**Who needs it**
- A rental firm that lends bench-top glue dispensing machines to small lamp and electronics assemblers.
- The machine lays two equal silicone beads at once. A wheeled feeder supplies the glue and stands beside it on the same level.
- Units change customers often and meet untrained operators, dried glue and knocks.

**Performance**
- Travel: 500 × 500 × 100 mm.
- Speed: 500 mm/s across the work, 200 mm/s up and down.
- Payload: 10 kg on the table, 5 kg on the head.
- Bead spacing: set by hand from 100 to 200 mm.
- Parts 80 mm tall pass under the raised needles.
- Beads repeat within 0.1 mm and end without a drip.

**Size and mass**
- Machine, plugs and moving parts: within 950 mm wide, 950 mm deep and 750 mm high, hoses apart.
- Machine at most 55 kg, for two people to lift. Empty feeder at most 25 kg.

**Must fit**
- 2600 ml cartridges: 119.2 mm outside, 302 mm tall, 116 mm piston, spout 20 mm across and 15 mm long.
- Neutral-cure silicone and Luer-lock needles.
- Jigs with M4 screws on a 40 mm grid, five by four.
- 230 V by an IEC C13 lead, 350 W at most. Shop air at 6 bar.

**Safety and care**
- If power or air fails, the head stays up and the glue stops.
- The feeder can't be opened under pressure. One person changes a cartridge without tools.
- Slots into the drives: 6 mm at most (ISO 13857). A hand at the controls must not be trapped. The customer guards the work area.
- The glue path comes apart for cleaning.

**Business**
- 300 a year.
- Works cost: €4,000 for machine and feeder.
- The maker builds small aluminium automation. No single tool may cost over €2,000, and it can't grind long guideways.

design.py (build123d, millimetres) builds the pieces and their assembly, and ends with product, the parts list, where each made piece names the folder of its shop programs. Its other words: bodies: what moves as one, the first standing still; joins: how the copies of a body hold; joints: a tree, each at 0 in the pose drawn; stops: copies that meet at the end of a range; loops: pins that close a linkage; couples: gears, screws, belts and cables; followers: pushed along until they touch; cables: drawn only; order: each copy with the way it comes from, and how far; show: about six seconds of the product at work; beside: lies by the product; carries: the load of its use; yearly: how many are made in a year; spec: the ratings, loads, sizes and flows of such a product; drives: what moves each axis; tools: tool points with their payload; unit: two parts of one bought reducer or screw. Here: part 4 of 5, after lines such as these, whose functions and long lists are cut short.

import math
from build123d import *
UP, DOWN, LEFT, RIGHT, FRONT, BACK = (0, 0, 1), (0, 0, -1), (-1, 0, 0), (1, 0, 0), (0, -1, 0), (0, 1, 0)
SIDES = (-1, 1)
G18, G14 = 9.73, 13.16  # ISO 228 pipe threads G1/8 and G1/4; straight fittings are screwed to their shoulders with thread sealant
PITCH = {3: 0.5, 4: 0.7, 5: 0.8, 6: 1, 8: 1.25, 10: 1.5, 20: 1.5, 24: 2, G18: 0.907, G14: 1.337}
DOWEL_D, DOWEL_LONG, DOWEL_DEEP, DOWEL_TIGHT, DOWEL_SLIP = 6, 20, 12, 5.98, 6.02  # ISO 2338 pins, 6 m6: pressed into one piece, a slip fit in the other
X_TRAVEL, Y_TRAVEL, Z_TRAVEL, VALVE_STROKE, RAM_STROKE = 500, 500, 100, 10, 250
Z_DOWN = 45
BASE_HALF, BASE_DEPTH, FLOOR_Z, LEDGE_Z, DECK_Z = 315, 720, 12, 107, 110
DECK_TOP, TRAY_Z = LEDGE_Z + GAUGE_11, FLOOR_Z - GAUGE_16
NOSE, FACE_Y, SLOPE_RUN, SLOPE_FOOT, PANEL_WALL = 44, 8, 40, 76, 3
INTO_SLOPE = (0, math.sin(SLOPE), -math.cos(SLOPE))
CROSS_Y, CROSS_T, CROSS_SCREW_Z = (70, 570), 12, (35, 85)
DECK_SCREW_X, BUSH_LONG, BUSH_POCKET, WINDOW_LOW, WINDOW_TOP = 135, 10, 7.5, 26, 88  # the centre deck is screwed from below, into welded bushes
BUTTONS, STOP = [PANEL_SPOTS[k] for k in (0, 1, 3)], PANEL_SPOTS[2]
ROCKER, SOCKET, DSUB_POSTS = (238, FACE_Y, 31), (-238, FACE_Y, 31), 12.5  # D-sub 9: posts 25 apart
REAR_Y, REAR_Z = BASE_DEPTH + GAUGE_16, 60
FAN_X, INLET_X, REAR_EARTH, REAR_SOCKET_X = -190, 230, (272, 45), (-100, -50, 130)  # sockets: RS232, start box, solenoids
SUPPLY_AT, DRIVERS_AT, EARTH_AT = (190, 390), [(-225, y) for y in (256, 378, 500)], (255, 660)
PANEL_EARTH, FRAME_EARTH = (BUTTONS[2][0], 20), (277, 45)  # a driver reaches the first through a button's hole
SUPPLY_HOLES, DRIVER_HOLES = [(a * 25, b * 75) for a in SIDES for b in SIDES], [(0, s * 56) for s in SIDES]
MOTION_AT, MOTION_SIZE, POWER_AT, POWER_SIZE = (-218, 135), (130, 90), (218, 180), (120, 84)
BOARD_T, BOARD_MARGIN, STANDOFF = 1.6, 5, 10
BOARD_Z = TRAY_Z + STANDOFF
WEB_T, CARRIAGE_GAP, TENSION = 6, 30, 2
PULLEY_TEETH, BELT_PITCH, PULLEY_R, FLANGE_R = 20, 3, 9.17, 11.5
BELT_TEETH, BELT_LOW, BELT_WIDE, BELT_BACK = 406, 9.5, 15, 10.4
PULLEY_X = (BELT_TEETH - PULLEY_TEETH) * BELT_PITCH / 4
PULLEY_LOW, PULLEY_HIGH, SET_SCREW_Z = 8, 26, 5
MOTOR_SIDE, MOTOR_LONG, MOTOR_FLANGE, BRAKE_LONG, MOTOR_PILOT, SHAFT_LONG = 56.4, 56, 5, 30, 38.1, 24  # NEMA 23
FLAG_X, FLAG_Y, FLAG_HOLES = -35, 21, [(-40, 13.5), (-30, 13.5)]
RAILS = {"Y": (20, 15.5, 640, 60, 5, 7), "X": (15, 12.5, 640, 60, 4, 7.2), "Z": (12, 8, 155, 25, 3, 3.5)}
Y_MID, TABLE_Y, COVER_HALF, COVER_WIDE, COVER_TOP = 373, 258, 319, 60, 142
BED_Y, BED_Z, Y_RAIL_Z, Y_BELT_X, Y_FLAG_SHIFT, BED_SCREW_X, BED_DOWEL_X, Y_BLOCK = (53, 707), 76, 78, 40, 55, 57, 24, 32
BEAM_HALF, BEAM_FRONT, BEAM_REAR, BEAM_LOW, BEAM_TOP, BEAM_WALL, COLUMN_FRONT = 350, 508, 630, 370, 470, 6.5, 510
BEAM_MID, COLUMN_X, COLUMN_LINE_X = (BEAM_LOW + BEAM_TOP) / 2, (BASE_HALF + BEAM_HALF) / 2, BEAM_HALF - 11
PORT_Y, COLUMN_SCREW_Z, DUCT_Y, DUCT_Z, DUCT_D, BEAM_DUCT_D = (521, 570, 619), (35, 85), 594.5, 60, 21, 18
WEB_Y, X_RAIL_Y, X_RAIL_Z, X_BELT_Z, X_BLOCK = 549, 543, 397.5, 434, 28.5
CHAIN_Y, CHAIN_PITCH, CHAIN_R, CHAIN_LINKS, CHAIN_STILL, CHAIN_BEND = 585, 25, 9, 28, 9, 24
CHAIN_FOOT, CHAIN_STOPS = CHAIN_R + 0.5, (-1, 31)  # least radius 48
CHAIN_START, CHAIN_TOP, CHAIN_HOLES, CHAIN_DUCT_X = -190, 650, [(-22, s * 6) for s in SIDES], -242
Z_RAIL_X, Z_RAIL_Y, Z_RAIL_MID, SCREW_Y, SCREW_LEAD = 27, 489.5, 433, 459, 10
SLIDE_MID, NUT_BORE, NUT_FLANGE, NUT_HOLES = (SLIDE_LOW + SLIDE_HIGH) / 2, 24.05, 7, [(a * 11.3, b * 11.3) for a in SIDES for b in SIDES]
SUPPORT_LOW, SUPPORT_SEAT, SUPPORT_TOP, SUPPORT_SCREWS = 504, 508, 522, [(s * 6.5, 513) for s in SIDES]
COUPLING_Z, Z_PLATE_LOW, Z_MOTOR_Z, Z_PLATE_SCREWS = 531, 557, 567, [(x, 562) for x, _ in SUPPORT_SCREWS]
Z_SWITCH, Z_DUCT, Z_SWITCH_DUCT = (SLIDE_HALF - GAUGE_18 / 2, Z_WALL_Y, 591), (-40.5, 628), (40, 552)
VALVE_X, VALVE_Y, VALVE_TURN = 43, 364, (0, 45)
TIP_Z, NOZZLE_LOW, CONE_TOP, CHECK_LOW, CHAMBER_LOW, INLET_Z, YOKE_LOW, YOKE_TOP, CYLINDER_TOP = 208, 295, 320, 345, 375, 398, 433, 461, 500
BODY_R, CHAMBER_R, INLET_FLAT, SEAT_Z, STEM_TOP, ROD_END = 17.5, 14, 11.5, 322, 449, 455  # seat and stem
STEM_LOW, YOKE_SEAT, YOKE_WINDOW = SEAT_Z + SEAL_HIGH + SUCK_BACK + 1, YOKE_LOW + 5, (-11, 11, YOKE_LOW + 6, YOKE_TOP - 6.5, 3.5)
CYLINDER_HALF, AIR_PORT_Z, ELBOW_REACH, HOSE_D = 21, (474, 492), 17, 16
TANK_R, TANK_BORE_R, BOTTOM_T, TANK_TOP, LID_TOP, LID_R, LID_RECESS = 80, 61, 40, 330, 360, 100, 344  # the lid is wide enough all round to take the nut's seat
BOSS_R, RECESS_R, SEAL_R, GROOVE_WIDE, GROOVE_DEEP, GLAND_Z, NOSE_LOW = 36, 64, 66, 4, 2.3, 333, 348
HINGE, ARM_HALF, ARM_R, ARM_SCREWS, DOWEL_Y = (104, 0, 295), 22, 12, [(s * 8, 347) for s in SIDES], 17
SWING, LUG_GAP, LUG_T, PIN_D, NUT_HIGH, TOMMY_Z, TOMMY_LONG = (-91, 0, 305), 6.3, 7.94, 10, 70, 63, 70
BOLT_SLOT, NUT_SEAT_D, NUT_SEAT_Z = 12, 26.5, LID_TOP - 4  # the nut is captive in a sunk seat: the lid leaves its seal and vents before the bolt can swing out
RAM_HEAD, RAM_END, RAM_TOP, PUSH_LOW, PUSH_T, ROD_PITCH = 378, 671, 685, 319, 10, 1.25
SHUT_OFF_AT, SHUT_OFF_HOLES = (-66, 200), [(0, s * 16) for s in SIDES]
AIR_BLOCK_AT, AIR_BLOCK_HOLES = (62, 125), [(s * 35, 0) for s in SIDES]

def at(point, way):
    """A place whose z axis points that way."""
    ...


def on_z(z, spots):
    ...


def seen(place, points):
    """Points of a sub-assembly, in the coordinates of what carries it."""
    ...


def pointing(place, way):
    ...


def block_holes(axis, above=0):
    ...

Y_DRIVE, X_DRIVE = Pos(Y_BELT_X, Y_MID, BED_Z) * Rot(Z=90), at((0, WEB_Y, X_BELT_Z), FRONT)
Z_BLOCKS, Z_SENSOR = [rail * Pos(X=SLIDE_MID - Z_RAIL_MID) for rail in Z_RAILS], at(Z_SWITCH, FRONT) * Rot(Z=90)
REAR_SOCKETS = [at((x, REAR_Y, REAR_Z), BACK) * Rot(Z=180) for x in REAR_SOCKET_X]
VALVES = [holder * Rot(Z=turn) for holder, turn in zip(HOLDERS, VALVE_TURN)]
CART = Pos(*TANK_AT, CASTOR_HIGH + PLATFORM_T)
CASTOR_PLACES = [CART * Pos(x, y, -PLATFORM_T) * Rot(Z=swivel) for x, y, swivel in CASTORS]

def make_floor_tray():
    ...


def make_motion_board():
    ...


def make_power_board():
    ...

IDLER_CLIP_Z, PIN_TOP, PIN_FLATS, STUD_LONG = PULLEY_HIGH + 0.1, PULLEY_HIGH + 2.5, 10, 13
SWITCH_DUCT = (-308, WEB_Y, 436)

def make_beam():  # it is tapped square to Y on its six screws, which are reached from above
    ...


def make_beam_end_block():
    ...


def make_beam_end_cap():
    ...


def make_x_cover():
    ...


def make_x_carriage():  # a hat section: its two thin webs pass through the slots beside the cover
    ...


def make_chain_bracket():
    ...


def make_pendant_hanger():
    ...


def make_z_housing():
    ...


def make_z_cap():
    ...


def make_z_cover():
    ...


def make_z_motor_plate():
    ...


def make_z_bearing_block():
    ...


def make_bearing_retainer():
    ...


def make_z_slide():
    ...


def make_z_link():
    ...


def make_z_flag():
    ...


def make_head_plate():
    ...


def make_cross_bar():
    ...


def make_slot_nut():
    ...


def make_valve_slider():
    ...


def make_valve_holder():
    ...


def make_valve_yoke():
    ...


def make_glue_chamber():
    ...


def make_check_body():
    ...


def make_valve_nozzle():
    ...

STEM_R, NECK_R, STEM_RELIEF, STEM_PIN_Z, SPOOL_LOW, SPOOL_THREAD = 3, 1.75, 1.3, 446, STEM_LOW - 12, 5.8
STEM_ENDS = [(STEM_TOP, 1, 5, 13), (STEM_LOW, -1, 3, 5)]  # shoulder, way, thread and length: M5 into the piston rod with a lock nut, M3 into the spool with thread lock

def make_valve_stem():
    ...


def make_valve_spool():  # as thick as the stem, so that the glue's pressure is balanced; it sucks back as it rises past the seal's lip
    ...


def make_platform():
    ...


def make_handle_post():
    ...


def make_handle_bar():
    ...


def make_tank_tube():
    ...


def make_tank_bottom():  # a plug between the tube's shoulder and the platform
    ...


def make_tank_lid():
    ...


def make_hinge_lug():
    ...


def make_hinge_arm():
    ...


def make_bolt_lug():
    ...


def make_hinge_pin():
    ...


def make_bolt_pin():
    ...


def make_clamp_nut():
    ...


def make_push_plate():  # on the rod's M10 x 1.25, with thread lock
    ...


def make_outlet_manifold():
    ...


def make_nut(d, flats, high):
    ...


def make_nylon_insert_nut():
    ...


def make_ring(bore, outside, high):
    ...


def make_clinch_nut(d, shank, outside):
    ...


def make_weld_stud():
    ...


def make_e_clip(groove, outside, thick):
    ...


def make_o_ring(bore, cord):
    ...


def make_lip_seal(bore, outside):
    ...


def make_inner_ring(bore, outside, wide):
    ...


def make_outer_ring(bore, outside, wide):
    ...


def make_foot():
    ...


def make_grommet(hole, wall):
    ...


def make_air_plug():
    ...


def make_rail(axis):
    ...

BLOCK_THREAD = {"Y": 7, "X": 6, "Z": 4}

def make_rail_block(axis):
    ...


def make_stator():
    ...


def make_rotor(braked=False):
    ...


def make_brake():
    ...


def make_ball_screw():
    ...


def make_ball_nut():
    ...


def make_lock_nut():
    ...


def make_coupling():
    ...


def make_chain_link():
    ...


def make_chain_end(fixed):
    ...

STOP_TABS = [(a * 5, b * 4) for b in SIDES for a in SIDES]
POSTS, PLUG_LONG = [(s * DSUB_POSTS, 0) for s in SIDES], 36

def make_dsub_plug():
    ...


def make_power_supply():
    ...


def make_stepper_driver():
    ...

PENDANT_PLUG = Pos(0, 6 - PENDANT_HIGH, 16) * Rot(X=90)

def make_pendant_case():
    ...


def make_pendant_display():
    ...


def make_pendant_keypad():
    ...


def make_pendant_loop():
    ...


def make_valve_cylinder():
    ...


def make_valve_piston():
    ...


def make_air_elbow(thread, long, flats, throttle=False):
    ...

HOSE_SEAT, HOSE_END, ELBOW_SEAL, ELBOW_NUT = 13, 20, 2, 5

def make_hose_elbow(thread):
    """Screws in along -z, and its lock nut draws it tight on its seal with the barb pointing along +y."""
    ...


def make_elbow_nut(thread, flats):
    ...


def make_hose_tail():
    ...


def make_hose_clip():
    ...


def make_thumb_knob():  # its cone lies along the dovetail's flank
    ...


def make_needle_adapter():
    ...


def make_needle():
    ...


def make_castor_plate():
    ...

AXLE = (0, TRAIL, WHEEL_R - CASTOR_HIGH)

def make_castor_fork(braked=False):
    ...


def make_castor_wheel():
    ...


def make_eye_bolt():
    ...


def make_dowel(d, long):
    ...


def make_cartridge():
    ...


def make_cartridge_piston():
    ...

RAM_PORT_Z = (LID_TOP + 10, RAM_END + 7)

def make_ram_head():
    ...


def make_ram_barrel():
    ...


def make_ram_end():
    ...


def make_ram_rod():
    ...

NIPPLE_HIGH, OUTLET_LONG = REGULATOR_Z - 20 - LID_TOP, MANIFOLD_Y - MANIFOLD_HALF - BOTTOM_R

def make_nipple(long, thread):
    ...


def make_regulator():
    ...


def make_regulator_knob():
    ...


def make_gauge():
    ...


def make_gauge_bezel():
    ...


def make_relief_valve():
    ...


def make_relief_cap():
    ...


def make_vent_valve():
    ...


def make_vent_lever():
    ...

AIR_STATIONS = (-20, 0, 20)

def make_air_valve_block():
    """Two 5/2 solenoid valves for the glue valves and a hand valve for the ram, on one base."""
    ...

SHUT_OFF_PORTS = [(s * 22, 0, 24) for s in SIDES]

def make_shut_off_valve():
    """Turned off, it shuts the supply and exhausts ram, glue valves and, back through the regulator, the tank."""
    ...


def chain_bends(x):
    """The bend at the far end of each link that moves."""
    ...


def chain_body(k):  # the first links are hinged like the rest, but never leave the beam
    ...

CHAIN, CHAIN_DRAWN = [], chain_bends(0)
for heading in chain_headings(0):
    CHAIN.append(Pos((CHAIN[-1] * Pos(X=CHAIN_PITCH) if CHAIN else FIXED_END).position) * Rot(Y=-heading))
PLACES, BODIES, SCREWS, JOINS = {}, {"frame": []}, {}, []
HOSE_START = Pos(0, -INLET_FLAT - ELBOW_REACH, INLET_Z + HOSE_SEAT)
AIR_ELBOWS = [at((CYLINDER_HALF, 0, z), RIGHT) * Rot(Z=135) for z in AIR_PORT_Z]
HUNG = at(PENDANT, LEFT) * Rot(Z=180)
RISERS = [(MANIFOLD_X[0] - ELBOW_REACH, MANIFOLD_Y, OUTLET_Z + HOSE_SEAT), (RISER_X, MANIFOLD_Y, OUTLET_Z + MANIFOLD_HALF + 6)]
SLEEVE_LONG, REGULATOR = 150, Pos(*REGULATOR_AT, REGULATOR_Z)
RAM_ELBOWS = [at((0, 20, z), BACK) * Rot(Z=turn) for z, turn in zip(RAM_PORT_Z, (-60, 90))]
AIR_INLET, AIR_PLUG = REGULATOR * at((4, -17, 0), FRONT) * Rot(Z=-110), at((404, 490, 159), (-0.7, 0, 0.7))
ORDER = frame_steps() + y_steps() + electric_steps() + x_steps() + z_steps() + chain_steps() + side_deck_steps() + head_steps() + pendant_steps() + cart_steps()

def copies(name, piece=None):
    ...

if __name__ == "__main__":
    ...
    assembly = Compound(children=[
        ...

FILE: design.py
        *copies("Nut M3", make_nut(3, 5.5, 2.4)),  # Nut M3
        *copies("Floor tray", make_floor_tray()),  # Floor tray
        *copies("Small clinch nut", make_clinch_nut(3, 4.2, 6.3)),  # Small clinch nut
        *copies("Standoff", make_ring(3, 4.2, STANDOFF)),  # Standoff

        *copies("Power supply", make_power_supply()),  # Power supply
        *copies("Stepper driver", make_stepper_driver()),  # Stepper driver
        *copies("Motion board", make_motion_board()),  # Motion board
        *copies("Power board", make_power_board()),  # Power board
        *copies("Foot", make_foot()),  # Foot
        *copies("Beam", make_beam()),  # Beam
        *copies("Beam grommet", make_grommet(BEAM_DUCT_D, BEAM_WALL)),  # Beam grommet
        *copies("Large grommet", make_grommet(22, 5)),  # Large grommet
        *copies("Small grommet", make_grommet(9, 6)),  # Small grommet
        *copies("X rail", make_rail("X")),  # X rail
        *copies("X rail block", make_rail_block("X")),  # X rail block
        *copies("X carriage", make_x_carriage()),  # X carriage
        *copies("Dowel 6x12", make_dowel(DOWEL_D, 12)),  # Dowel 6x12
        *copies("Beam end block", make_beam_end_block()),  # Beam end block
        *copies("Beam end cap", make_beam_end_cap()),  # Beam end cap
        *copies("X cover", make_x_cover()),  # X cover
        *copies("Z housing", make_z_housing()),  # Z housing
        *copies("Grommet", make_grommet(12, 6)),  # Grommet
        *copies("Z rail", make_rail("Z")),  # Z rail
        *copies("Z rail block", make_rail_block("Z")),  # Z rail block
        *copies("Ball screw", make_ball_screw()),  # Ball screw
        *copies("Ball nut", make_ball_nut()),  # Ball nut
        *copies("Z slide", make_z_slide()),  # Z slide
        *copies("Z bearing block", make_z_bearing_block()),  # Z bearing block
        *copies("708 bearing inner ring", make_inner_ring(8, 12.5, 7)),  # 708 bearing inner ring
        *copies("708 bearing outer ring", make_outer_ring(12.5, 22, 7)),  # 708 bearing outer ring
        *copies("Bearing retainer", make_bearing_retainer()),  # Bearing retainer
        *copies("Lock nut", make_lock_nut()),  # Lock nut
        *copies("Z link", make_z_link()),  # Z link
        *copies("Z flag", make_z_flag()),  # Z flag
        *copies("Nut M5", make_nut(5, 8, 4.7)),  # Nut M5
        *copies("Z stepper stator", make_stator()),  # Z stepper stator
        *copies("Z stepper rotor", make_rotor(braked=True)),  # Z stepper rotor
        *copies("Z brake", make_brake()),  # Z brake
        *copies("Z motor plate", make_z_motor_plate()),  # Z motor plate
        *copies("Coupling", make_coupling()),  # Coupling
        *copies("Z cap", make_z_cap()),  # Z cap
        *copies("Z cover", make_z_cover()),  # Z cover
        *copies("Chain bracket", make_chain_bracket()),  # Chain bracket
        *copies("Chain fixed end", make_chain_end(fixed=True)),  # Chain fixed end
        *copies("Chain moving end", make_chain_end(fixed=False)),  # Chain moving end
        *copies("Chain link", make_chain_link()),  # Chain link
        *copies("Head plate", make_head_plate()),  # Head plate
        *copies("Cross bar", make_cross_bar()),  # Cross bar
        *copies("Glue chamber", make_glue_chamber()),  # Glue chamber
        *copies("Stem seal", make_lip_seal(6, 12)),  # Stem seal
        *copies("Valve yoke", make_valve_yoke()),  # Valve yoke
        *copies("Valve cylinder", make_valve_cylinder()),  # Valve cylinder
        *copies("Valve piston", make_valve_piston()),  # Valve piston
        *copies("Valve stem", make_valve_stem()),  # Valve stem
        *copies("Thin nut M5", make_nut(5, 8, 2.5)),  # Thin nut M5
        *copies("Valve O-ring", make_o_ring(13.3, 1.5)),  # Valve O-ring
        *copies("Glue elbow", make_hose_elbow(G18)),  # Glue elbow
        *copies("Glue elbow nut", make_elbow_nut(G18, 14)),  # Glue elbow nut
        *copies("Glue elbow seal", make_ring(G18 + 0.2, 14.7, ELBOW_SEAL)),  # Glue elbow seal
        *copies("Air elbow", make_air_elbow(5, 3.5, 8, throttle=True)),  # Air elbow
        *copies("Slot nut", make_slot_nut()),  # Slot nut
        *copies("Valve slider", make_valve_slider()),  # Valve slider
        *copies("Valve holder", make_valve_holder()),  # Valve holder
        *copies("Thumb knob", make_thumb_knob()),  # Thumb knob
        *copies("Washer M4", make_ring(4.3, 9, 0.8)),  # Washer M4
        *copies("Check body", make_check_body()),  # Check body
        *copies("Valve spool", make_valve_spool()),  # Valve spool
        *copies("Valve nozzle", make_valve_nozzle()),  # Valve nozzle
        *copies("Seat seal", make_lip_seal(6, 12)),  # Seat seal
        *copies("Needle adapter", make_needle_adapter()),  # Needle adapter
        *copies("Needle", make_needle()),  # Needle
        *copies("Hose end", make_ring(10, HOSE_D, HOSE_END)),  # Hose end
        *copies("Hose clip", make_hose_clip()),  # Hose clip
        *copies("Pendant hanger", make_pendant_hanger()),  # Pendant hanger
        *copies("Pendant case", make_pendant_case()),  # Pendant case
        *copies("Pendant display", make_pendant_display()),  # Pendant display
        *copies("Pendant keypad", make_pendant_keypad()),  # Pendant keypad
        *copies("Pendant loop", make_pendant_loop()),  # Pendant loop
        *copies("D-sub plug", make_dsub_plug()),  # D-sub plug
        *copies("Platform", make_platform()),  # Platform
        *copies("Handle post", make_handle_post()),  # Handle post
        *copies("Handle bar", make_handle_bar()),  # Handle bar
        *copies("Weld stud", make_weld_stud()),  # Weld stud
        *copies("Castor plate", make_castor_plate()),  # Castor plate
        *copies("Castor fork", make_castor_fork()),  # Castor fork
        *copies("Castor wheel", make_castor_wheel()),  # Castor wheel
        *copies("Braked castor plate", make_castor_plate()),  # Braked castor plate
        *copies("Braked castor fork", make_castor_fork(braked=True)),  # Braked castor fork
        *copies("Braked castor wheel", make_castor_wheel()),  # Braked castor wheel
        *copies("Nylon insert nut", make_nylon_insert_nut()),  # Nylon insert nut
        *copies("Tank tube", make_tank_tube()),  # Tank tube
        *copies("Hinge lug", make_hinge_lug()),  # Hinge lug
        *copies("Bolt lug", make_bolt_lug()),  # Bolt lug
        *copies("Tank bottom", make_tank_bottom()),  # Tank bottom
        *copies("Bottom O-ring", make_o_ring(119, 3)),  # Bottom O-ring
        *copies("Spout O-ring", make_o_ring(19, 3)),  # Spout O-ring
        *copies("Outlet nipple", make_nipple(OUTLET_LONG, 8)),  # Outlet nipple
        *copies("Outlet manifold", make_outlet_manifold()),  # Outlet manifold
        *copies("Outlet elbow", make_hose_elbow(G14)),  # Outlet elbow
        *copies("Outlet elbow nut", make_elbow_nut(G14, 19)),  # Outlet elbow nut
        *copies("Outlet elbow seal", make_ring(G14 + 0.2, 18.7, ELBOW_SEAL)),  # Outlet elbow seal
        *copies("Hose tail", make_hose_tail()),  # Hose tail
        *copies("Ram head", make_ram_head()),  # Ram head
        *copies("Ram barrel", make_ram_barrel()),  # Ram barrel
        *copies("Ram end", make_ram_end()),  # Ram end
        *copies("Ram rod", make_ram_rod()),  # Ram rod
        *copies("Tank lid", make_tank_lid()),  # Tank lid
        *copies("Lid O-ring", make_o_ring(131, 3)),  # Lid O-ring
        *copies("Rod seal", make_lip_seal(12, 18)),  # Rod seal
        *copies("Hinge dowel", make_dowel(6, 30)),  # Hinge dowel
        *copies("Hinge arm", make_hinge_arm()),  # Hinge arm
        *copies("Push plate", make_push_plate()),  # Push plate
        *copies("Ram elbow", make_air_elbow(G18, 5.5, 12)),  # Ram elbow
        *copies("Regulator nipple", make_nipple(NIPPLE_HIGH, 8)),  # Regulator nipple
        *copies("Regulator", make_regulator()),  # Regulator
        *copies("Regulator knob", make_regulator_knob()),  # Regulator knob
        *copies("Gauge", make_gauge()),  # Gauge
        *copies("Gauge bezel", make_gauge_bezel()),  # Gauge bezel
        *copies("Regulator elbow", make_air_elbow(G14, 6.5, 15)),  # Regulator elbow
        *copies("Relief valve", make_relief_valve()),  # Relief valve
        *copies("Relief cap", make_relief_cap()),  # Relief cap
        *copies("Vent valve", make_vent_valve()),  # Vent valve
        *copies("Vent lever", make_vent_lever()),  # Vent lever
        *copies("Air valve block", make_air_valve_block()),  # Air valve block
        *copies("Shut-off valve", make_shut_off_valve()),  # Shut-off valve
        *copies("Cartridge", make_cartridge()),  # Cartridge
        *copies("Cartridge piston", make_cartridge_piston()),  # Cartridge piston
        *copies("Hinge pin", make_hinge_pin()),  # Hinge pin
        *copies("Pin clip", make_e_clip(8, 16, 1)),  # Pin clip
        *copies("Eye bolt", make_eye_bolt()),  # Eye bolt
        *copies("Bolt pin", make_bolt_pin()),  # Bolt pin
        *copies("Clamp nut", make_clamp_nut()),  # Clamp nut
        *copies("Tommy bar", make_dowel(8, TOMMY_LONG)),  # Tommy bar
        *copies("Hose sleeve", make_ring(10, HOSE_D, SLEEVE_LONG)),  # Hose sleeve
        *copies("Air plug", make_air_plug()),  # Air plug
        *copies("Countersunk screw M3x8"),  # Countersunk screw M3x8
        *copies("Countersunk screw M3x12"),  # Countersunk screw M3x12
        *copies("Countersunk screw M6x20"),  # Countersunk screw M6x20
        *copies("Set screw M4x5 with thread lock"),  # Set screw M4x5 with thread lock
        *copies("Set screw M4x16"),  # Set screw M4x16
        *copies("Cap screw M3x8"),  # Cap screw M3x8
        *copies("Cap screw M3x10"),  # Cap screw M3x10
        *copies("Cap screw M3x14"),  # Cap screw M3x14
        *copies("Cap screw M3x35"),  # Cap screw M3x35
        *copies("Cap screw M4x8 with thread lock"),  # Cap screw M4x8 with thread lock
        *copies("Cap screw M4x10"),  # Cap screw M4x10
        *copies("Cap screw M4x10 with thread lock"),  # Cap screw M4x10 with thread lock
        *copies("Cap screw M4x12"),  # Cap screw M4x12
        *copies("Cap screw M4x12 with thread lock"),  # Cap screw M4x12 with thread lock
        *copies("Cap screw M4x16"),  # Cap screw M4x16
        *copies("Cap screw M4x16 with thread lock"),  # Cap screw M4x16 with thread lock
        *copies("Cap screw M4x25"),  # Cap screw M4x25
        *copies("Cap screw M4x40"),  # Cap screw M4x40
        *copies("Cap screw M5x14"),  # Cap screw M5x14
        *copies("Cap screw M5x40"),  # Cap screw M5x40
        *copies("Cap screw M6x20"),  # Cap screw M6x20
        *copies("Cap screw M8x20"),  # Cap screw M8x20
        *copies("Cap screw M8x40"),  # Cap screw M8x40
        *copies("Button screw M3x5 with thread lock"),  # Button screw M3x5 with thread lock
        *copies("Button screw M3x6"),  # Button screw M3x6
        *copies("Button screw M3x6 with thread lock"),  # Button screw M3x6 with thread lock
        *copies("Button screw M3x8"),  # Button screw M3x8
        *copies("Button screw M3x12 with thread lock"),  # Button screw M3x12 with thread lock
        *copies("Button screw M4x6"),  # Button screw M4x6
        *copies("Button screw M4x8"),  # Button screw M4x8
        *copies("Button screw M4x10"),  # Button screw M4x10
        *copies("Button screw M4x16 with thread lock"),  # Button screw M4x16 with thread lock
        *copies("Button screw M4x20"),  # Button screw M4x20
        *copies("Button screw M5x10 with thread lock"),  # Button screw M5x10 with thread lock
        *copies("Button screw M5x12"),  # Button screw M5x12
        *copies("Button screw M5x12 with thread lock"),  # Button screw M5x12 with thread lock
        *copies("Button screw M5x20"),  # Button screw M5x20
        *copies("Button screw M8x16"),  # Button screw M8x16
    ])


# ---- Cables and hoses
# Rails: 230 V 2 A from the fused inlet through the rocker to the supply. 24 V 14.6 A from the supply to the power board (10 A fuse).
# The power board gives 24 V 1 A to motion board and fan at all times. Two 16 A relays in series give 24 V 7 A to the three drivers (4.2 A peak a winding),
# and through a 1 A fuse and the motion board to the Z brake (0.2 A) and both solenoids (0.1 A each). The first relay charges that rail through 22 ohm, then the second closes.
# One contact of the stop button cuts brake and solenoids at once. The other tells the controller and cuts both relay coils, whose capacitors keep the motors holding
# for 0.2 s more, until the brake has closed. The controller closes the relays again only on the reset button, and only if neither has stuck.
# The mains wires run in a sleeve along the right side member. The inlet's earth has the lower nut of the tray's stud to itself; from the upper nut earth goes to
# supply, rear panel, frame and front panel, and through bare screw seats to the decks; the terminals under one nut are drawn as one
# The motion board makes 5 V and 3.3 V; it gives step and direction to each driver, and reads three home switches, three buttons,
# the start box and, by RS232, the pendant. The X motor's lead climbs the right column. The X switch's lead climbs the left one, with those
# of the Z motor, brake and switch, which go on through the chain. The solenoids stand on the cart; their air tubes follow the glue hoses.

MOTION_PLUGS = {"X step": (-46, 38), "Y step": (-30, 38), "Z step": (-14, 38), "X home": (2, 38), "Y home": (16, 38), "Z home": (30, 38), "brake": (44, 38),
                "pendant": (-46, -38), "RS232": (-28, -38), "start box": (-10, -38), "buttons": (8, -38), "solenoids": (26, -38), "supply": (44, -38)}
POWER_PLUGS = {"supply": (40, 35), "X driver": (-52, 14), "Y driver": (-52, 0), "Z driver": (-52, -14), "motion board": (-36, -36), "fan": (26, -36), "stop": (41, -36)}


def cable(d, finish, *stretches):
    """Each stretch is a body and its points; a point may be followed by the way in which the cable runs there."""
    stations = [(body, tuple(p)) for body, points in stretches for p in points]
    through = []
    for k, (body, p) in enumerate(stations):
        here, before, after = (Vector(stations[min(max(i, 0), len(stations) - 1)][1][:3]) for i in (k, k - 1, k + 1))
        way = Vector(p[3:]) if p[3:] else sum((step.normalized() for step in (here - before, after - here) if step.length), Vector())
        through.append([body, [round(v, 2) for v in p[:3]], [round(v, 3) for v in way.normalized()]])
    return {"d": d, "finish": finish, "through": through}


def lead(d, colour, *points):
    return cable(d, f"{colour} plastic", ("frame", points))


def rise(board_at, plug, high, dx=0):
    """Up from a board's plug."""
    return [(board_at[0] + plug[0] + dx, board_at[1] + plug[1], z, *UP) for z in (BOARD_Z + BOARD_T, high)]


def motion(plug, high=34):
    return rise(MOTION_AT, MOTION_PLUGS[plug], high)


def power(plug, high=36, dx=0):
    return rise(POWER_AT, POWER_PLUGS[plug], high, dx)


def terminal(k):
    return SUPPLY_AT[0] + 9.5 * k, SUPPLY_AT[1] + 100, FLOOR_Z + 18, *DOWN


def driver(axis, y, way):
    x, centre = DRIVERS_AT["XYZ".index(axis)]
    return x + 47, centre + y, FLOOR_Z + 17, *way


def mouth(place, point, way):
    return *seen(place, [point])[0], *pointing(place, way)


def shifted(points, dx, dy, dz):
    return [(x + dx, y + dy, z + dz, *way) for x, y, z, *way in points]


def up_column(s, dx, dy):
    """Through the rear cross member, the side member and the column, into the beam's rear cell."""
    x, y = s * (COLUMN_X + dx), DUCT_Y + dy
    return [(s * (235 - dy), 562, DUCT_Z - dx, *BACK), (s * 270, y, DUCT_Z - dx, s, 0, 0), (s * 317, y, DUCT_Z - dx, s, 0, 0), (x + s * 3, y, 80, *UP), (x, y, 340, *UP), (x, y, 390, *UP)]


def through_chain(d, colour, start, dx, dy, lane, *end):
    y = CHAIN_Y + lane
    return cable(d, f"{colour} plastic", ("frame", [*start, *up_column(-1, dx, dy), (-295, y, 425, *RIGHT), (CHAIN_DUCT_X, y, 467, 0.4, 0, 1), (-215, y, 483, 1, 0, -0.1)]),
                 *[(chain_body(k), [mouth(link, (CHAIN_PITCH / 2, lane, 0), RIGHT)]) for k, link in enumerate(CHAIN)],
                 ("carriage", [(-26, y, CHAIN_TOP + 1, *LEFT), (-47 - lane / 2, 558, CHAIN_TOP - 3), *end]))


LEFT_ARCH, RIGHT_ARCH = [(-41, 333, 492), (-13, 331, 556), (32, 329, 608), (82, 325, 634, 1, -0.1, 0.3)], [(68, 336, 504), (95, 338, 569), (136, 340, 610, 1, 0, 0.6)]
LEFT_LOOP = [(276, 283, 516, 0.5, -0.2, -1), (315, 260, 426), (355, 238, 359), (412, 213, 312), (488, 199, 290), (573, 208, 313), (645, 238, 366), (700, 280, 432), (723, 325, 487),
             (706, 375, 526), (660, 415, 533), (596, 440, 511), (525, 450, 441), (468, 453, 345)]
RIGHT_LOOP = [(290, 302, 514, 0.5, -0.2, -1), (326, 278, 428), (364, 256, 362), (418, 231, 316), (490, 217, 294), (570, 226, 314), (642, 256, 358), (712, 300, 415), (748, 330, 478),
              (739, 372, 541), (689, 418, 564), (625, 455, 540), (556, 470, 450), (507, 462, 345)]


def hose_tie(k):
    """A cable tie round both glue hoses and their air tubes, with its cut tail."""
    left, right = Vector(LEFT_LOOP[k]), Vector(RIGHT_LOOP[k])
    across, along = right - left, Vector(LEFT_LOOP[k + 1]) - LEFT_LOOP[k - 1]
    place = Plane((left + right) / 2, across, across.cross(along).cross(across)).location
    turn = [mouth(place, (s * x, s * y, 0), (s * dx, s * dy, 0)) for s in SIDES for x, y, dx, dy in ((-17, -9, 1, 0), (17, -9, 1, 0), (26, 0, 0, 1))]
    return lead(2, "white", *turn, turn[0], mouth(place, (8, 14, 0), (-1, 1, 0)))


def glue_hose(valve, arch, loop, riser):  # it hangs free from valve to cart, and its whole loop gives as the head moves
    return cable(HOSE_D, "white plastic", ("head", [mouth(valve * HOSE_START, (0, 0, HOSE_END), UP), *arch]), ("frame", [*loop, mouth(CART * Pos(riser), (0, 0, SLEEVE_LONG), DOWN)]))


def air_port(station, k):
    return mouth(CART * Pos(*AIR_BLOCK_AT), (AIR_STATIONS[station], 14 * k - 10, 52), DOWN)


def air_tube(station, k, arch, loop):
    aside = (4, (13, -13)[1 - station], 5 * k - 8)
    return cable(4, "#e6e9ea plastic", ("head", [mouth(VALVES[station] * AIR_ELBOWS[k], (14, 0, 9.5), RIGHT), *shifted(arch[1:], 10, 5 * k, -9)]),
                 ("frame", [*shifted(loop[:-1], *aside), *shifted([air_port(station, k)], 0, 0, 150), air_port(station, k)]))


ROCKER_BACK, INLET_BACK = FACE_Y + 25, REAR_Y - 28
SOLENOID_WAY = [(165, 800, 25), (260, 780, 2, 1, -0.8, 0), (328, 660, 2), (336, 560, 2), (390, 527, 2), (490, 522, 2, *RIGHT)]
UPPER_TAG_Z = FLOOR_Z + 6
CABLES = [
    *[lead(2.5, colour, (INLET_X + 7 * s, INLET_BACK, 63, *FRONT), (250 + 2 * s, 570, 70, *FRONT), *[(298 + 2 * s, y, 70, *FRONT) for y in (480, 160)], (248 + 2 * s, 70, 48, *FRONT),
           (ROCKER[0] + 6 * s, ROCKER_BACK, ROCKER[2] + 4.5, *FRONT)) for s, colour in zip(SIDES, ("blue", "brown"))],
    *[lead(2.5, colour, (ROCKER[0] + 6 * s, ROCKER_BACK, ROCKER[2] - 4.5, *BACK), (246 + 2 * s, 70, 38, *BACK), *[(298 + 2 * s, y, 64, *BACK) for y in (160, 370)], (223 + 5 * s, 465, 56, *BACK),
           terminal(3.5 + s / 2)) for s, colour in zip(SIDES, ("blue", "brown"))],
    lead(2.5, "green", (INLET_X, INLET_BACK, 67, *FRONT), (INLET_X + 4, 668, 40), (EARTH_AT[0] - 6, EARTH_AT[1], FLOOR_Z + 1, 1, 0, -0.5)),  # earth
    lead(2.5, "green", (REAR_EARTH[0], BASE_DEPTH - 1, REAR_EARTH[1] - 6, 0, -1, -1), (EARTH_AT[0], EARTH_AT[1] + 6, UPPER_TAG_Z, 0, -1, -1)),  # earth
    lead(2.5, "green", (EARTH_AT[0], EARTH_AT[1] - 6, UPPER_TAG_Z, 0, -1, 1), (215, 585, 48, *FRONT), (209, 510, 50, *FRONT), terminal(2)),  # earth
    lead(2.5, "green", (EARTH_AT[0] + 6, EARTH_AT[1], UPPER_TAG_Z, 1, -1, 1), (FRAME_EARTH[0], CROSS_Y[1] + CROSS_T / 2 + 1, FRAME_EARTH[1] - 6, 0, -1, 1)),  # earth
    lead(2.5, "green", (EARTH_AT[0] + 4.2, EARTH_AT[1] - 4.2, UPPER_TAG_Z, 0, -1, 1), *[(x, y, 36, *FRONT) for x, y in ((PANEL_EARTH[0], 564), (300, 480), (300, 160), (PANEL_EARTH[0], 76))],
         (PANEL_EARTH[0], PANEL_EARTH[1] + 6, FLOOR_Z + 6, 0, -1, -1.4)),  # earth
    *[lead(3, colour, (*shifted(power("supply"), dx, 5.5, 5)[0][:3], *BACK), (225 + dx, 280, z), (SUPPLY_AT[0] + 9.5 * k, 465, z, *BACK), terminal(k))
      for colour, dx, z, k in (("red", 2.5, 58, -3), ("black", -2.5, 54, 0))],
    *[lead(4, "red", *power(f"{axis} driver"), (130, 194 - 14 * k, 54, *LEFT), (-95, 206 - 6 * k, 54, *LEFT), (-128 - 6 * k, DRIVERS_AT[k][1] - 12, 50, *BACK), driver(axis, 17, LEFT))
      for k, axis in enumerate("XYZ")],
    lead(4.5, "red", *power("motion board"), (150, 140, 52, *LEFT), (-120, 130, 56, *LEFT), *[(*p[:3], *DOWN) for p in motion("supply", 38)[::-1]]),
    lead(3, "black", *power("fan", 48), (205, 150, 64, *LEFT), (-110, 150, 64, *LEFT), (-160, 200, 64, *BACK), (-160, 600, 64, *BACK), (FAN_X + 22, BASE_DEPTH - 15, REAR_Z, *BACK)),
    *[lead(2, "yellow", *power("stop", 36, 2.5 * k - 3.75), (236 + 3 * k, 112, 52), (STOP[0] + x, 70, 50 - y, *FRONT), mouth(at(STOP, INTO_SLOPE), (x, y, 38), DOWN)) for k, (x, y) in enumerate(STOP_TABS)],
    *[lead(3, "grey", *motion("buttons", 28 + 3 * k), (-175, 116 - 5 * k, 44 + 2 * k, *RIGHT), (button[0] - 45, 122 - 6 * k, 42, *RIGHT), (button[0] - 5, 72, 56, 0, -1, 0.2),
           mouth(at(button, INTO_SLOPE), (-4, 0, 30), DOWN)) for k, button in enumerate(BUTTONS)],
    lead(4, "grey", *motion("pendant", 30), (-250, 72, 46, 0.4, -1, 0), (SOCKET[0], FACE_Y + 8, SOCKET[2], *FRONT)),
    *[lead(4, "grey", *motion(plug, 42), (motion(plug)[0][0], 125, 62, *BACK), (lane, 540, 58, *BACK), (lane, 600, 58, *BACK), (x, REAR_Y - 8, REAR_Z, *BACK))
      for plug, lane, x in zip(("RS232", "start box", "solenoids"), (-118, -110, 115), REAR_SOCKET_X)],
    *[lead(4, "grey", *motion(f"{axis} step", 36), (10 * k - 215, 188 + 14 * k, 54, 1, k / 2, 0), (4 * k - 154, DRIVERS_AT[k][1] - 50, 44, 0, 1, -0.4), driver(axis, -30, LEFT)) for k, axis in enumerate("XYZ")],
    lead(3, "grey", *motion("Y home", 32), (-165, 182, 46, *RIGHT), (-34, 285, 40, *BACK), (-34, 670, 40, *BACK), (-34, BED_Y[1] + 7, 74, *UP), (-64, 675, 86, *FRONT), (-65, 125, 80, *FRONT),
         (-43, 82, 78, *RIGHT)),
    lead(5, "black", driver("Y", 36, RIGHT), (-120, 430, 34), (0, 545, 34, *BACK), (Y_BELT_X, Y_MID + PULLEY_X - MOTOR_SIDE / 2, 26, *BACK)),
    lead(5, "black", driver("X", 36, RIGHT), (-140, 305, 20), (60, 470, 30), (190, 528, 58, *RIGHT), *up_column(1, 0, 0), (COLUMN_X + 3, 598, 414, *UP), (PULLEY_X + MOTOR_SIDE / 2, 599, X_BELT_Z, *LEFT)),
    lead(3, "grey", *motion("X home", 46), (-216, 205, 68, *BACK), (-216, 525, 66, *BACK), *up_column(-1, -3, -3), (-318, 585, 428), (SWITCH_DUCT[0], 560, SWITCH_DUCT[2], *FRONT),
         (SWITCH_DUCT[0], 546, SWITCH_DUCT[2], *FRONT), (SWITCH_DUCT[0], 536, 445.5, *UP), (SWITCH_DUCT[0], 546, X_BELT_Z + FLAG_Y, *BACK)),
    through_chain(5, "black", [driver("Z", 36, RIGHT), (-158, 538, 44, *UP), (-190, 540, 58, *LEFT)], 3, 2, 0, (Z_DUCT[0], 505, 626.5, *FRONT), (Z_DUCT[0], 486, 626.5, *FRONT),
                  (-MOTOR_SIDE / 2, 462, 618, 1, -1, 0)),
    through_chain(3, "red", [*motion("brake", 46), (-180, 205, 70, *BACK), (-200, 515, 70)], -3, 3, 5, (Z_DUCT[0], 505, 631, *FRONT), (Z_DUCT[0], 486, 631, *FRONT), (-MOTOR_SIDE / 2, 464, 638, 1, -1, 0)),
    through_chain(2.5, "grey", [*motion("Z home", 46), (-192, 205, 74, *BACK), (-208, 520, 62)], 3, -4, -5, (-10, 530, 590), (Z_SWITCH_DUCT[0], 501, Z_SWITCH_DUCT[1], *FRONT),
                  (Z_SWITCH_DUCT[0], 492, Z_SWITCH_DUCT[1], *FRONT), (38, 485.5, 562, *UP), (Z_SWITCH[0], 488, Z_SWITCH[2] - 17, *UP)),
    *[lead(3, "black", mouth(REAR_SOCKETS[2], (1.5 - 3 * k, 0, PLUG_LONG), UP), *shifted(SOLENOID_WAY, -3 * k, -3 * k, 0), (552 + 20 * k, 552, 35), (560 + 20 * k, 548, 90),
           mouth(CART * Pos(*AIR_BLOCK_AT), (x, 49, 34), FRONT)) for k, x in enumerate(AIR_STATIONS[:2])],
    lead(5, "orange", mouth(HUNG * PENDANT_PLUG, (0, 0, PLUG_LONG), UP), (-368, 530, 40), (-360, 440, 3, *FRONT), (-280, 230, 3, 0.4, -1, 0), (-246, -26, 3, *FRONT),
         (-242, -43, 17, *UP), mouth(at(SOCKET, FRONT), (0, 0, PLUG_LONG), DOWN)),
    glue_hose(VALVES[0], LEFT_ARCH, LEFT_LOOP, RISERS[0]), glue_hose(VALVES[1], RIGHT_ARCH, RIGHT_LOOP, RISERS[1]), *map(hose_tie, (1, 4, 6)),
    *[air_tube(station, k, *way) for station, way in enumerate(((LEFT_ARCH, LEFT_LOOP), (RIGHT_ARCH, RIGHT_LOOP))) for k in (0, 1)],
    *[cable(4, "white plastic", ("lid", [mouth(CART * port, (14, 0, 9.5), RIGHT), (548 + 5 * k, 350, 475 + 60 * k)]), ("frame", [(585 + 6 * k, 420, 440), (*air_port(2, k)[:2], 260, *DOWN), air_port(2, k)]))
      for k, port in enumerate(RAM_ELBOWS)],
    cable(4, "white plastic", ("lid", [mouth(CART * AIR_INLET, (14, 0, 9.5), RIGHT), (552, 286, 452), (546, 305, 490), (545, 328, 550), (560, 365, 545)]),
          ("frame", [(600, 405, 420), (590, 396, 130, *DOWN), mouth(CART * Pos(*AIR_BLOCK_AT), (15, -24, 11), BACK)])),
    lead(6, "white", mouth(AIR_PLUG, (0, 0, 0), DOWN), (462, 496, 122, *RIGHT), (492, 508, 160, *UP), (462, 513, 200, *LEFT), (432, 513, 150, *DOWN),
         mouth(CART * Pos(*SHUT_OFF_AT), SHUT_OFF_PORTS[0], DOWN)),
    lead(6, "white", mouth(CART * Pos(*SHUT_OFF_AT), SHUT_OFF_PORTS[1], UP), (500, 500, 116, 1, -1, 0), (532, 440, 120), (542, 402, 100), mouth(CART * Pos(*AIR_BLOCK_AT), (-15, -24, 11), BACK)),
]


# ---- What each piece is

WHITE, STAINLESS = "white paint", "stainless steel"
MADE = {
    ("aluminium 6063-T6", "anodised aluminium"): ["Left side member", "Right side member", "Y bed", "Y cover", "Table bridge", "Left column", "Right column", "Beam", "Z housing", "Z link", "Cross bar"],
    ("aluminium 6063-T6", WHITE): ["Front panel"],
    ("aluminium 6061-T6", "anodised aluminium"): ["Cross member", "Belt clamp", "Y end block", "Y saddle", "Table", "Beam end block", "X carriage", "Z cap", "Z motor plate", "Z bearing block",
                                                  "Z slide", "Head plate", "Valve slider", "Valve holder", "Valve yoke", "Tank bottom", "Tank lid", "Hinge arm", "Push plate", "Outlet manifold"],
    ("aluminium 6061-T6", WHITE): ["Tank tube", "Hinge lug", "Bolt lug"],
    ("aluminium 5052-H32", "anodised aluminium"): ["Side deck", "Centre deck", "Beam end cap", "X cover", "Z cover"],
    ("steel DC01", "light grey paint"): ["Cheek", "Floor tray", "Rear panel"],
    ("mild steel S235", WHITE): ["Platform", "Handle post", "Handle bar"],
    ("stainless steel 304", STAINLESS): ["Motor mount", "Deck hook", "Clamp plate", "Home flag", "Y end plate", "Chain bracket", "Pendant hanger", "Bearing retainer", "Z flag", "Slot nut"],
    ("stainless steel 303", STAINLESS): ["Idler pin", "Glue chamber", "Check body", "Valve nozzle", "Valve stem", "Valve spool", "Clamp nut"],
    ("alloy steel 42CrMo4", "zinc steel"): ["Hinge pin", "Bolt pin"],
    ("FR4", "green plastic"): ["Motion board", "Power board"],
}


def threads(male, d, starts, way, long, pitch=None):
    return [{"male": male, "d": d, "pitch": pitch or PITCH[d], "from": list(p), "to": list(Vector(p) + Vector(way) * long)} for p in starts]


def male(d, low, high, pitch=None):
    return threads(True, d, [(0, 0, low)], UP, high - low, pitch)


def female(d, low, high, pitch=None):
    return threads(False, d, [(0, 0, low)], UP, high - low, pitch)


PLANNED_THREADS = {
    "Idler pin": male(6, -STUD_LONG, -1.5),
    "Y bed": threads(False, 6, seen(Y_DRIVE, [(-PULLEY_X, 0, 0)]), DOWN, WEB_T),
    "Beam": threads(False, 6, seen(X_DRIVE, [(-PULLEY_X, 0, 0)]), BACK, WEB_T),
    "Glue chamber": male(20, CHAMBER_LOW - 9, CHAMBER_LOW - 2.5),
    "Check body": male(20, CHECK_LOW - 9, CHECK_LOW - 2.5) + female(20, CHAMBER_LOW - 10, CHAMBER_LOW),
    "Valve nozzle": female(20, CHECK_LOW - 10, CHECK_LOW),
    "Valve stem": [thread for z, way, d, long in STEM_ENDS for thread in male(d, *sorted((z + way * STEM_RELIEF, z + way * long)))],
    "Valve spool": female(3, STEM_LOW - SPOOL_THREAD, STEM_LOW),
}


def unit(name, *parts):
    """A bought unit; each of its parts is (piece, material, finish, grams, threads), of which the last two may be left off."""
    return {piece: {"bought": name, **{key: value for key, value in zip(("material", "finish", "grams", "threads"), facts) if value}} for piece, *facts in parts}


STEEL, BRASS, RUBBER, ALUMINIUM = ("steel", "steel"), ("brass", "brass"), ("rubber NBR", "black rubber"), ("aluminium", "aluminium")
NICKEL, BLACK, RED, ORANGE, DARK = ("brass", "chrome"), ("PA6", "black plastic"), ("PA6", "#c8161e plastic"), ("PVC", "#f07d1a plastic"), ("aluminium", "#2b3138 paint")
BOUGHT = [
    *[unit(f"profile rail {size}", (f"{axis} rail", *STEEL), (f"{axis} rail block", *STEEL, grams, threads(False, RAILS[axis][4], block_holes(axis), DOWN, BLOCK_THREAD[axis])))
      for axis, size, grams in (("Y", "20 mm EGR20 with EGH20SA block", 150), ("X", "15 mm EGR15U with EGH15CA block", 150), ("Z", "12 mm MGN12 with MGN12H block", 54))],
    unit("stepper motor NEMA 23, 57 x 56, 1.8 deg, 2.8 A, 1.26 N m", ("Stepper stator", "steel", "black paint", 520), ("Stepper rotor", *STEEL, 200)),
    unit("stepper motor NEMA 23, 57 x 56, 1.8 deg, 2.8 A, 1.26 N m, with power-off brake 1 N m 24 V", ("Z stepper stator", "steel", "black paint", 520),
         ("Z stepper rotor", *STEEL, 230), ("Z brake", *STEEL, 300)),
    unit("timing pulley HTD 3M, 20 teeth, 15 wide, bore 8", ("Pulley", *ALUMINIUM, 14, threads(False, 4, [(9, 0, SET_SCREW_Z)], LEFT, 5) + threads(False, 4, [(0, 9, SET_SCREW_Z)], FRONT, 5))),
    unit("toothed idler pulley HTD 3M, 20 teeth, 15 wide, bored 13 for two bearings", ("Idler", *ALUMINIUM)),
    unit(f"toothed belt HTD 3M, 3 mm pitch, 15 wide, steel cord, open-ended, cut {BELT_TEETH * BELT_PITCH} long", ("Belt", "TPU", "black rubber", 45)),
    unit("ball screw 1210, 12 mm, lead 10, with flanged nut", ("Ball screw", *STEEL, None, male(8, SUPPORT_TOP - 1, COUPLING_Z - 1, 1)), ("Ball nut", *STEEL)),
    unit("BEARING 686", ("686 bearing inner ring",), ("686 bearing outer ring",)),
    unit("round spacer 6.2 x 8 x 8", ("Idler spacer", *STEEL)),
    unit("angular contact ball bearing 708A, 8 x 22 x 7", ("708 bearing inner ring", *STEEL, 4), ("708 bearing outer ring", *STEEL, 8)),
    unit("bearing lock nut M8 x 1", ("Lock nut", *STEEL, None, female(8, 0, 7, 1))),
    unit("disc coupling 25 x 25 with clamp hubs, bores 6 and 8", ("Coupling", *ALUMINIUM, 30)),
    unit("slotted optical home switch 24 V", ("Home switch", *BLACK, 4)),
    unit("polyurethane buffer 10 x 10, 90 Shore A, with M4 stud", ("Buffer", "TPU", "black rubber", 2, male(4, -6, 0))),
    unit("rubber foot 36 with M8 stud", ("Foot", *RUBBER, 20, male(8, TRAY_Z, TRAY_Z + 10))),
    *[unit(f"rubber grommet {size}", (piece, *RUBBER)) for piece, size in (("Small grommet", 9), ("Grommet", 12), ("Beam grommet", 18), ("Column bush", "21 x 14"), ("Large grommet", 22))],
    unit("cable chain 14 x 22, pitch 25, with end brackets", ("Chain link", *BLACK), ("Chain fixed end", *BLACK), ("Chain moving end", *BLACK)),
    unit("metal push button 19 mm, 24 V", ("Push button", STAINLESS, "chrome", 18, male(19, -14, 0, 1))),
    unit("panel nut M19 x 1", ("Button nut", *NICKEL, None, female(19, 0, 3, 1))),
    unit("emergency stop button 22 mm, two normally closed contacts, 24 V 5 A", ("Stop switch", "PA6", "light grey plastic", 25, male(22, -14, 0, 1)), ("Stop mushroom", *RED)),
    unit("panel nut M22 x 1", ("Stop nut", *NICKEL, None, female(22, 0, 3, 1))),
    unit("rocker switch KCD4, two poles, 250 V 16 A", ("Rocker frame", *BLACK, 12), ("Rocker", *RED)),
    unit("D-sub 9 panel socket", ("D-sub socket", *STEEL, 7)),
    unit("D-sub jack post M3", ("Jack post", *NICKEL, None, male(3, -6, 0) + female(3, 1, 5))),
    unit("D-sub 9 plug with thumb screws, moulded on its lead", ("D-sub plug", *ORANGE, 18, threads(True, 3, on_z(3, POSTS), UP, 4))),
    unit("mains inlet IEC C14 with fuse 250 V 4 A", ("Mains inlet", *BLACK, 20)),
    unit("fan 60 x 15, 24 V 2 W", ("Fan", *BLACK, 35)),
    unit("enclosed switching power supply 230 V to 24 V 14.6 A, 350 W", ("Power supply", *ALUMINIUM, 760, threads(False, 4, on_z(0, SUPPLY_HOLES), UP, 6))),
    unit("microstep stepper driver DM542, 24 V, 4.2 A peak", ("Stepper driver", "aluminium", "black paint", 280)),
    unit("weld bush ISO 13918 IT 5 x 10 with M3 thread", ("Weld bush", "aluminium 5052-H32", "aluminium", None, female(3, BUSH_LONG - 6, BUSH_LONG))),
    unit("weld stud ISO 13918 PT M5 x 10", ("Weld stud", "mild steel S235", "steel", None, male(5, 1, 10))),
    unit("ring terminal M4 for the earth wires", ("Earth tag", *BRASS)),
    unit("toothed lock washer DIN 6798 A 4.3", ("Toothed washer", *STEEL)),
    unit("teach pendant 5 V with display and keypad, RS232", ("Pendant case", "ABS", "#3a3d42 plastic", 330, threads(False, 3, seen(PENDANT_PLUG, on_z(6, POSTS)), BACK, 4)),
         ("Pendant display", "acrylic", "#4d555a plastic", 40), ("Pendant keypad", "PET", "#c9d6ea plastic", 15), ("Pendant loop", *ORANGE)),
    unit("compact air cylinder, bore 25, stroke 10, double acting with closing spring",
         ("Valve cylinder", *ALUMINIUM, 110, threads(False, 5, [(CYLINDER_HALF, 0, z) for z in AIR_PORT_Z], LEFT, 5.5)), ("Valve piston", *STEEL, 30, female(5, ROD_END, ROD_END + 10))),
    *[unit("PU lip seal 6 x 12 x 4", (piece, "TPU", "blue plastic")) for piece in ("Stem seal", "Seat seal")],
    unit("PU lip seal 12 x 18 x 4", ("Rod seal", "TPU", "blue plastic")),
    unit("push-in swivel elbow M5 with one-way throttle, for 4 mm tube", ("Air elbow", "brass", "white plastic", 4, male(5, -3.5, 0))),
    unit("push-in swivel elbow G1/8 for 4 mm tube", ("Ram elbow", "brass", "white plastic", 9, male(G18, -5.5, 0))),
    unit("push-in swivel elbow G1/4 for 4 mm tube", ("Regulator elbow", "brass", "white plastic", 15, male(G14, -6.5, 0))),
    *[unit(f"adjustable hose elbow {size} to ISO 1179-3, with lock nut, sealing ring and 10 mm barb", (piece, *BRASS, None, male(thread, -6, ELBOW_REACH - 7)),
           (f"{piece} nut", *BRASS, None, female(thread, ELBOW_SEAL, ELBOW_SEAL + ELBOW_NUT)), (f"{piece} seal", *STEEL))
      for piece, size, thread in (("Glue elbow", "G1/8", G18), ("Outlet elbow", "G1/4", G14))],
    unit("hose tail G1/4 with 10 mm barb", ("Hose tail", *BRASS, None, male(G14, -6, 0))),
    unit("end of the braided PU glue hose 16 x 10", ("Hose end", "TPU", "white plastic")),
    unit("rubber-sleeved end of the glue hose 16 x 10", ("Hose sleeve", *RUBBER)),
    unit("worm-drive hose clip 12-20", ("Hose clip", STAINLESS, STAINLESS)),
    unit("star knob screw M4 x 14 with cone point", ("Thumb knob", "steel", "black plastic", 3, male(4, 1.2, 14))),
    unit("Luer lock adapter G1/8", ("Needle adapter", STAINLESS, STAINLESS, None, male(G18, NOZZLE_LOW, NOZZLE_LOW + 7))),

    unit("tapered dispensing needle, Luer lock", ("Needle", "PP", "#8cc4ec plastic")),
    *[unit(f"swivel castor 50 mm, plate 50 x 50{brake}", (f"{kind} plate", "steel", "zinc steel"), (f"{kind} fork", "steel", "zinc steel"), (f"{kind} wheel", *BLACK))
      for kind, brake in (("Castor", ""), ("Braked castor", ", with pedal"))],
    unit("eye bolt DIN 444 M10 x 70, grade 8.8", ("Eye bolt", "steel", "zinc steel", None, male(10, 44, 70))),
    unit("2600 ml silicone cartridge with piston", ("Cartridge", "HDPE", "white plastic"), ("Cartridge piston", "HDPE", "white plastic")),
    unit("round air cylinder, bore 32, stroke 250, double acting",
         ("Ram head", *DARK, None, male(24, NOSE_LOW, LID_TOP) + threads(False, G18, [(0, 20, RAM_PORT_Z[0])], FRONT, 7)), ("Ram barrel", *ALUMINIUM),
         ("Ram end", *DARK, None, threads(False, G18, [(0, 20, RAM_PORT_Z[1])], FRONT, 7)), ("Ram rod", *STEEL, 320, male(10, PUSH_LOW + 1, PUSH_LOW + PUSH_T, ROD_PITCH))),
    unit("long nipple G1/4 x 52", ("Regulator nipple", *BRASS, None, male(G14, -8, 0) + male(G14, NIPPLE_HIGH, NIPPLE_HIGH + 8))),
    unit("long nipple G1/4 x 62", ("Outlet nipple", STAINLESS, STAINLESS, None, male(G14, -8, 0) + male(G14, OUTLET_LONG, OUTLET_LONG + 8))),
    unit("air regulator G1/4 with back flow, 0.5 to 6 bar", ("Regulator", *ALUMINIUM, 130, female(G14, -20, -10) + female(G18, 12, 20) + threads(False, G14, [(4, -17, 0)], BACK, 8) + threads(False, 24, [(20, 0, 0)], LEFT, 8, 1.5)),
         ("Regulator knob", *BLACK, 45, male(24, -7, 0, 1.5))),
    unit("pressure gauge 40 mm, 10 bar", ("Gauge", "steel", "black paint", 45, male(G18, -6, 0)), ("Gauge bezel", "steel", "chrome", 15)),
    unit("relief valve G1/4, 7 bar", ("Relief valve", *BRASS, None, male(G14, -8, 0)), ("Relief cap", *RED)),
    unit("ball valve G1/4 for venting", ("Vent valve", *NICKEL, None, male(G14, -8, 0)), ("Vent lever", *RED)),
    unit("valve block with two 5/2 solenoid valves 24 V 2.5 W and one hand valve with exhaust throttles", ("Air valve block", *ALUMINIUM, 320)),
    unit("3/2 hand shut-off and exhaust valve for 6 mm tube", ("Shut-off valve", *NICKEL, 90)),
    unit("quick coupling plug for the air supply", ("Air plug", *STEEL)),
    *[unit(name, (piece,)) for piece, name in (("Nut M3", "ISO4032 M3"), ("Nut M4", "ISO4032 M4"), ("Nut M5", "ISO4032 M5"), ("Nut M6", "ISO4032 M6"), ("Nylon insert nut", "ISO7040 M5"),
                                               ("Washer M4", "ISO7089 M4"), ("Tommy bar", "ISO2338 8x70"), ("Hinge dowel", "ISO2338 6x30"),
                                               ("Dowel 6x20", "ISO2338 6x20"), ("Dowel 6x12", "ISO2338 6x12"), ("Thin nut M5", "ISO4035 M5"),
                                               ("Clinch nut", "CLINCH M4"), ("Small clinch nut", "CLINCH M3"), ("Standoff", "STANDOFF M3x10"),
                                               ("Earth stud", "STUD M4x16"), ("Idler clip", "DIN6799 5"), ("Pin clip", "DIN6799 8"))],
    *[unit(name, (piece, *RUBBER)) for piece, name in (("Valve O-ring", "ORING 13.3x1.5"), ("Lid O-ring", "ORING 131x3"), ("Bottom O-ring", "ORING 119x3"), ("Spout O-ring", "ORING 19x3"))],
    *[unit(f"{standard} M{d}x{long}", (piece,)) for piece, (standard, d, long) in SCREWS.items()],
]
PIECES = {piece: {"folder": piece.lower().replace(" ", "_"), "material": material, "finish": finish, **({"threads": PLANNED_THREADS[piece]} if piece in PLANNED_THREADS else {})}
          for (material, finish), pieces in MADE.items() for piece in pieces} | {piece: facts for parts in BOUGHT for piece, facts in parts.items()}


# ---- Joints and show

def joint(name, kind, on, point, axis, span=None, moves=None, **more):
    return {"name": name, "type": kind, "on": on, "moves": moves or name, "at": list(point), "axis": list(axis), **({"range": span} if span else {}), **more}


def on_cart(*point):
    return seen(CART, [point])[0]


Y_RANGE = [Y_MID - TABLE_Y + s * Y_TRAVEL / 2 for s in SIDES]
Z_RANGE = [-Z_DOWN, Z_TRAVEL - Z_DOWN]
NUT_LOOSE, NUT_OFF, BOLT_DOWN = 4 * 360, 13 * 360, 168.5
JOINTS = [
    joint("y", "slide", "frame", (0, TABLE_Y, Y_RAIL_Z + 10), BACK, Y_RANGE, "table"),
    joint("x", "slide", "frame", (0, X_RAIL_Y - 8, X_RAIL_Z), RIGHT, [-X_TRAVEL / 2, X_TRAVEL / 2], "carriage"),
    joint("z", "slide", "carriage", (Z_RAIL_X, Z_RAIL_Y - 5, SLIDE_MID), UP, Z_RANGE, "head"),
    *[joint(f"{axis} {wheel}", "hinge", "frame", seen(drive, [(s * PULLEY_X, 0, 15)])[0], pointing(drive, UP))
      for axis, drive in (("y", Y_DRIVE), ("x", X_DRIVE)) for s, wheel in zip(SIDES, ("idler", "rotor"))],
    joint("z rotor", "hinge", "carriage", (0, SCREW_Y, SUPPORT_SEAT + 7), UP),
    *[joint(f"{name} valve", "slide", "head", (s * VALVE_X, VALVE_Y, YOKE_TOP + 10), DOWN, [0, VALVE_STROKE], f"{name} spool") for s, name in zip(SIDES, ("left", "right"))],
    joint("eye bolt", "hinge", "frame", on_cart(*SWING), FRONT, [0, BOLT_DOWN], after={"clamp nut": NUT_LOOSE}, holds_by="hand"),
    joint("clamp nut", "screw", "eye bolt", on_cart(SWING[0], 0, NUT_SEAT_Z), UP, [0, NUT_OFF], pitch=PITCH[10], comes_out=True),
    joint("lid", "hinge", "frame", on_cart(*HINGE), BACK, [0, 90], after={"clamp nut": NUT_LOOSE, "eye bolt": BOLT_DOWN}),
    joint("ram", "slide", "lid", on_cart(0, 0, RAM_HEAD), DOWN, [0, RAM_STROKE]),
    joint("cartridge piston", "slide", "frame", on_cart(0, 0, 310), DOWN, [0, RAM_STROKE]),
    *[joint(f"castor {k}", "hinge", "frame", place.position, UP) for k, place in enumerate(CASTOR_PLACES, 1)],
    *[joint(f"castor wheel {k}", "hinge", f"castor {k}", seen(place, [AXLE])[0], pointing(place, RIGHT)) for k, place in enumerate(CASTOR_PLACES, 1)],
    *[joint(name, "hinge", chain_body(k + 1), (CHAIN[k] * Pos(X=CHAIN_PITCH)).position, BACK, [most - bend for most in CHAIN_STOPS], chain_body(k), limp=True)
      for k, (name, bend) in enumerate(CHAIN_DRAWN.items(), CHAIN_STILL)][::-1],
]


def glide(x, seconds, **others):
    """A short straight move of the carriage, with the chain rolling after it."""
    chain = {name: round(bend - CHAIN_DRAWN[name], 3) for name, bend in chain_bends(x).items()}
    return {"move": {"x": x, **chain, **others}, "seconds": seconds, "steady": True}


def rapid(start, end):
    """From one (x, y) to another, half a chain link at a time."""
    steps = round(abs(end[0] - start[0]) / (CHAIN_PITCH / 2))
    spots = [[round(a + (b - a) * k / steps, 2) for a, b in zip(start, end)] for k in range(1, steps + 1)]
    return [glide(x, 0.03, y=y) for x, y in spots]


UNDER_NEEDLES, RING_R, RING_STEPS = VALVE_Y - TABLE_Y, 35, 24
HOME, FAR_CORNER = (-X_TRAVEL / 2, Y_RANGE[0]), (X_TRAVEL / 2, Y_RANGE[1])
SHOW = [
    {"move": {"z": 15, "y": UNDER_NEEDLES + RING_R}, "seconds": 0.8},
    {"move": {"z": Z_RANGE[0]}, "seconds": 0.5},
    {"move": {"left valve": VALVE_STROKE, "right valve": VALVE_STROKE}, "seconds": 0.2},
    *[glide(round(RING_R * math.sin(k * math.tau / RING_STEPS), 2), 0.08, y=round(UNDER_NEEDLES + RING_R * math.cos(k * math.tau / RING_STEPS), 2), ram=k / 8) for k in range(1, RING_STEPS + 1)],
    {"move": {"left valve": 0, "right valve": 0}, "seconds": 0.2},
    {"move": {"z": Z_RANGE[1]}, "seconds": 0.6},
    *rapid((0, UNDER_NEEDLES + RING_R), FAR_CORNER), *rapid(FAR_CORNER, HOME), *rapid(HOME, (0, 0)),
    {"move": {"z": 0}, "seconds": 0.6},
]

BELT_RATIO = -360 / (PULLEY_TEETH * BELT_PITCH)
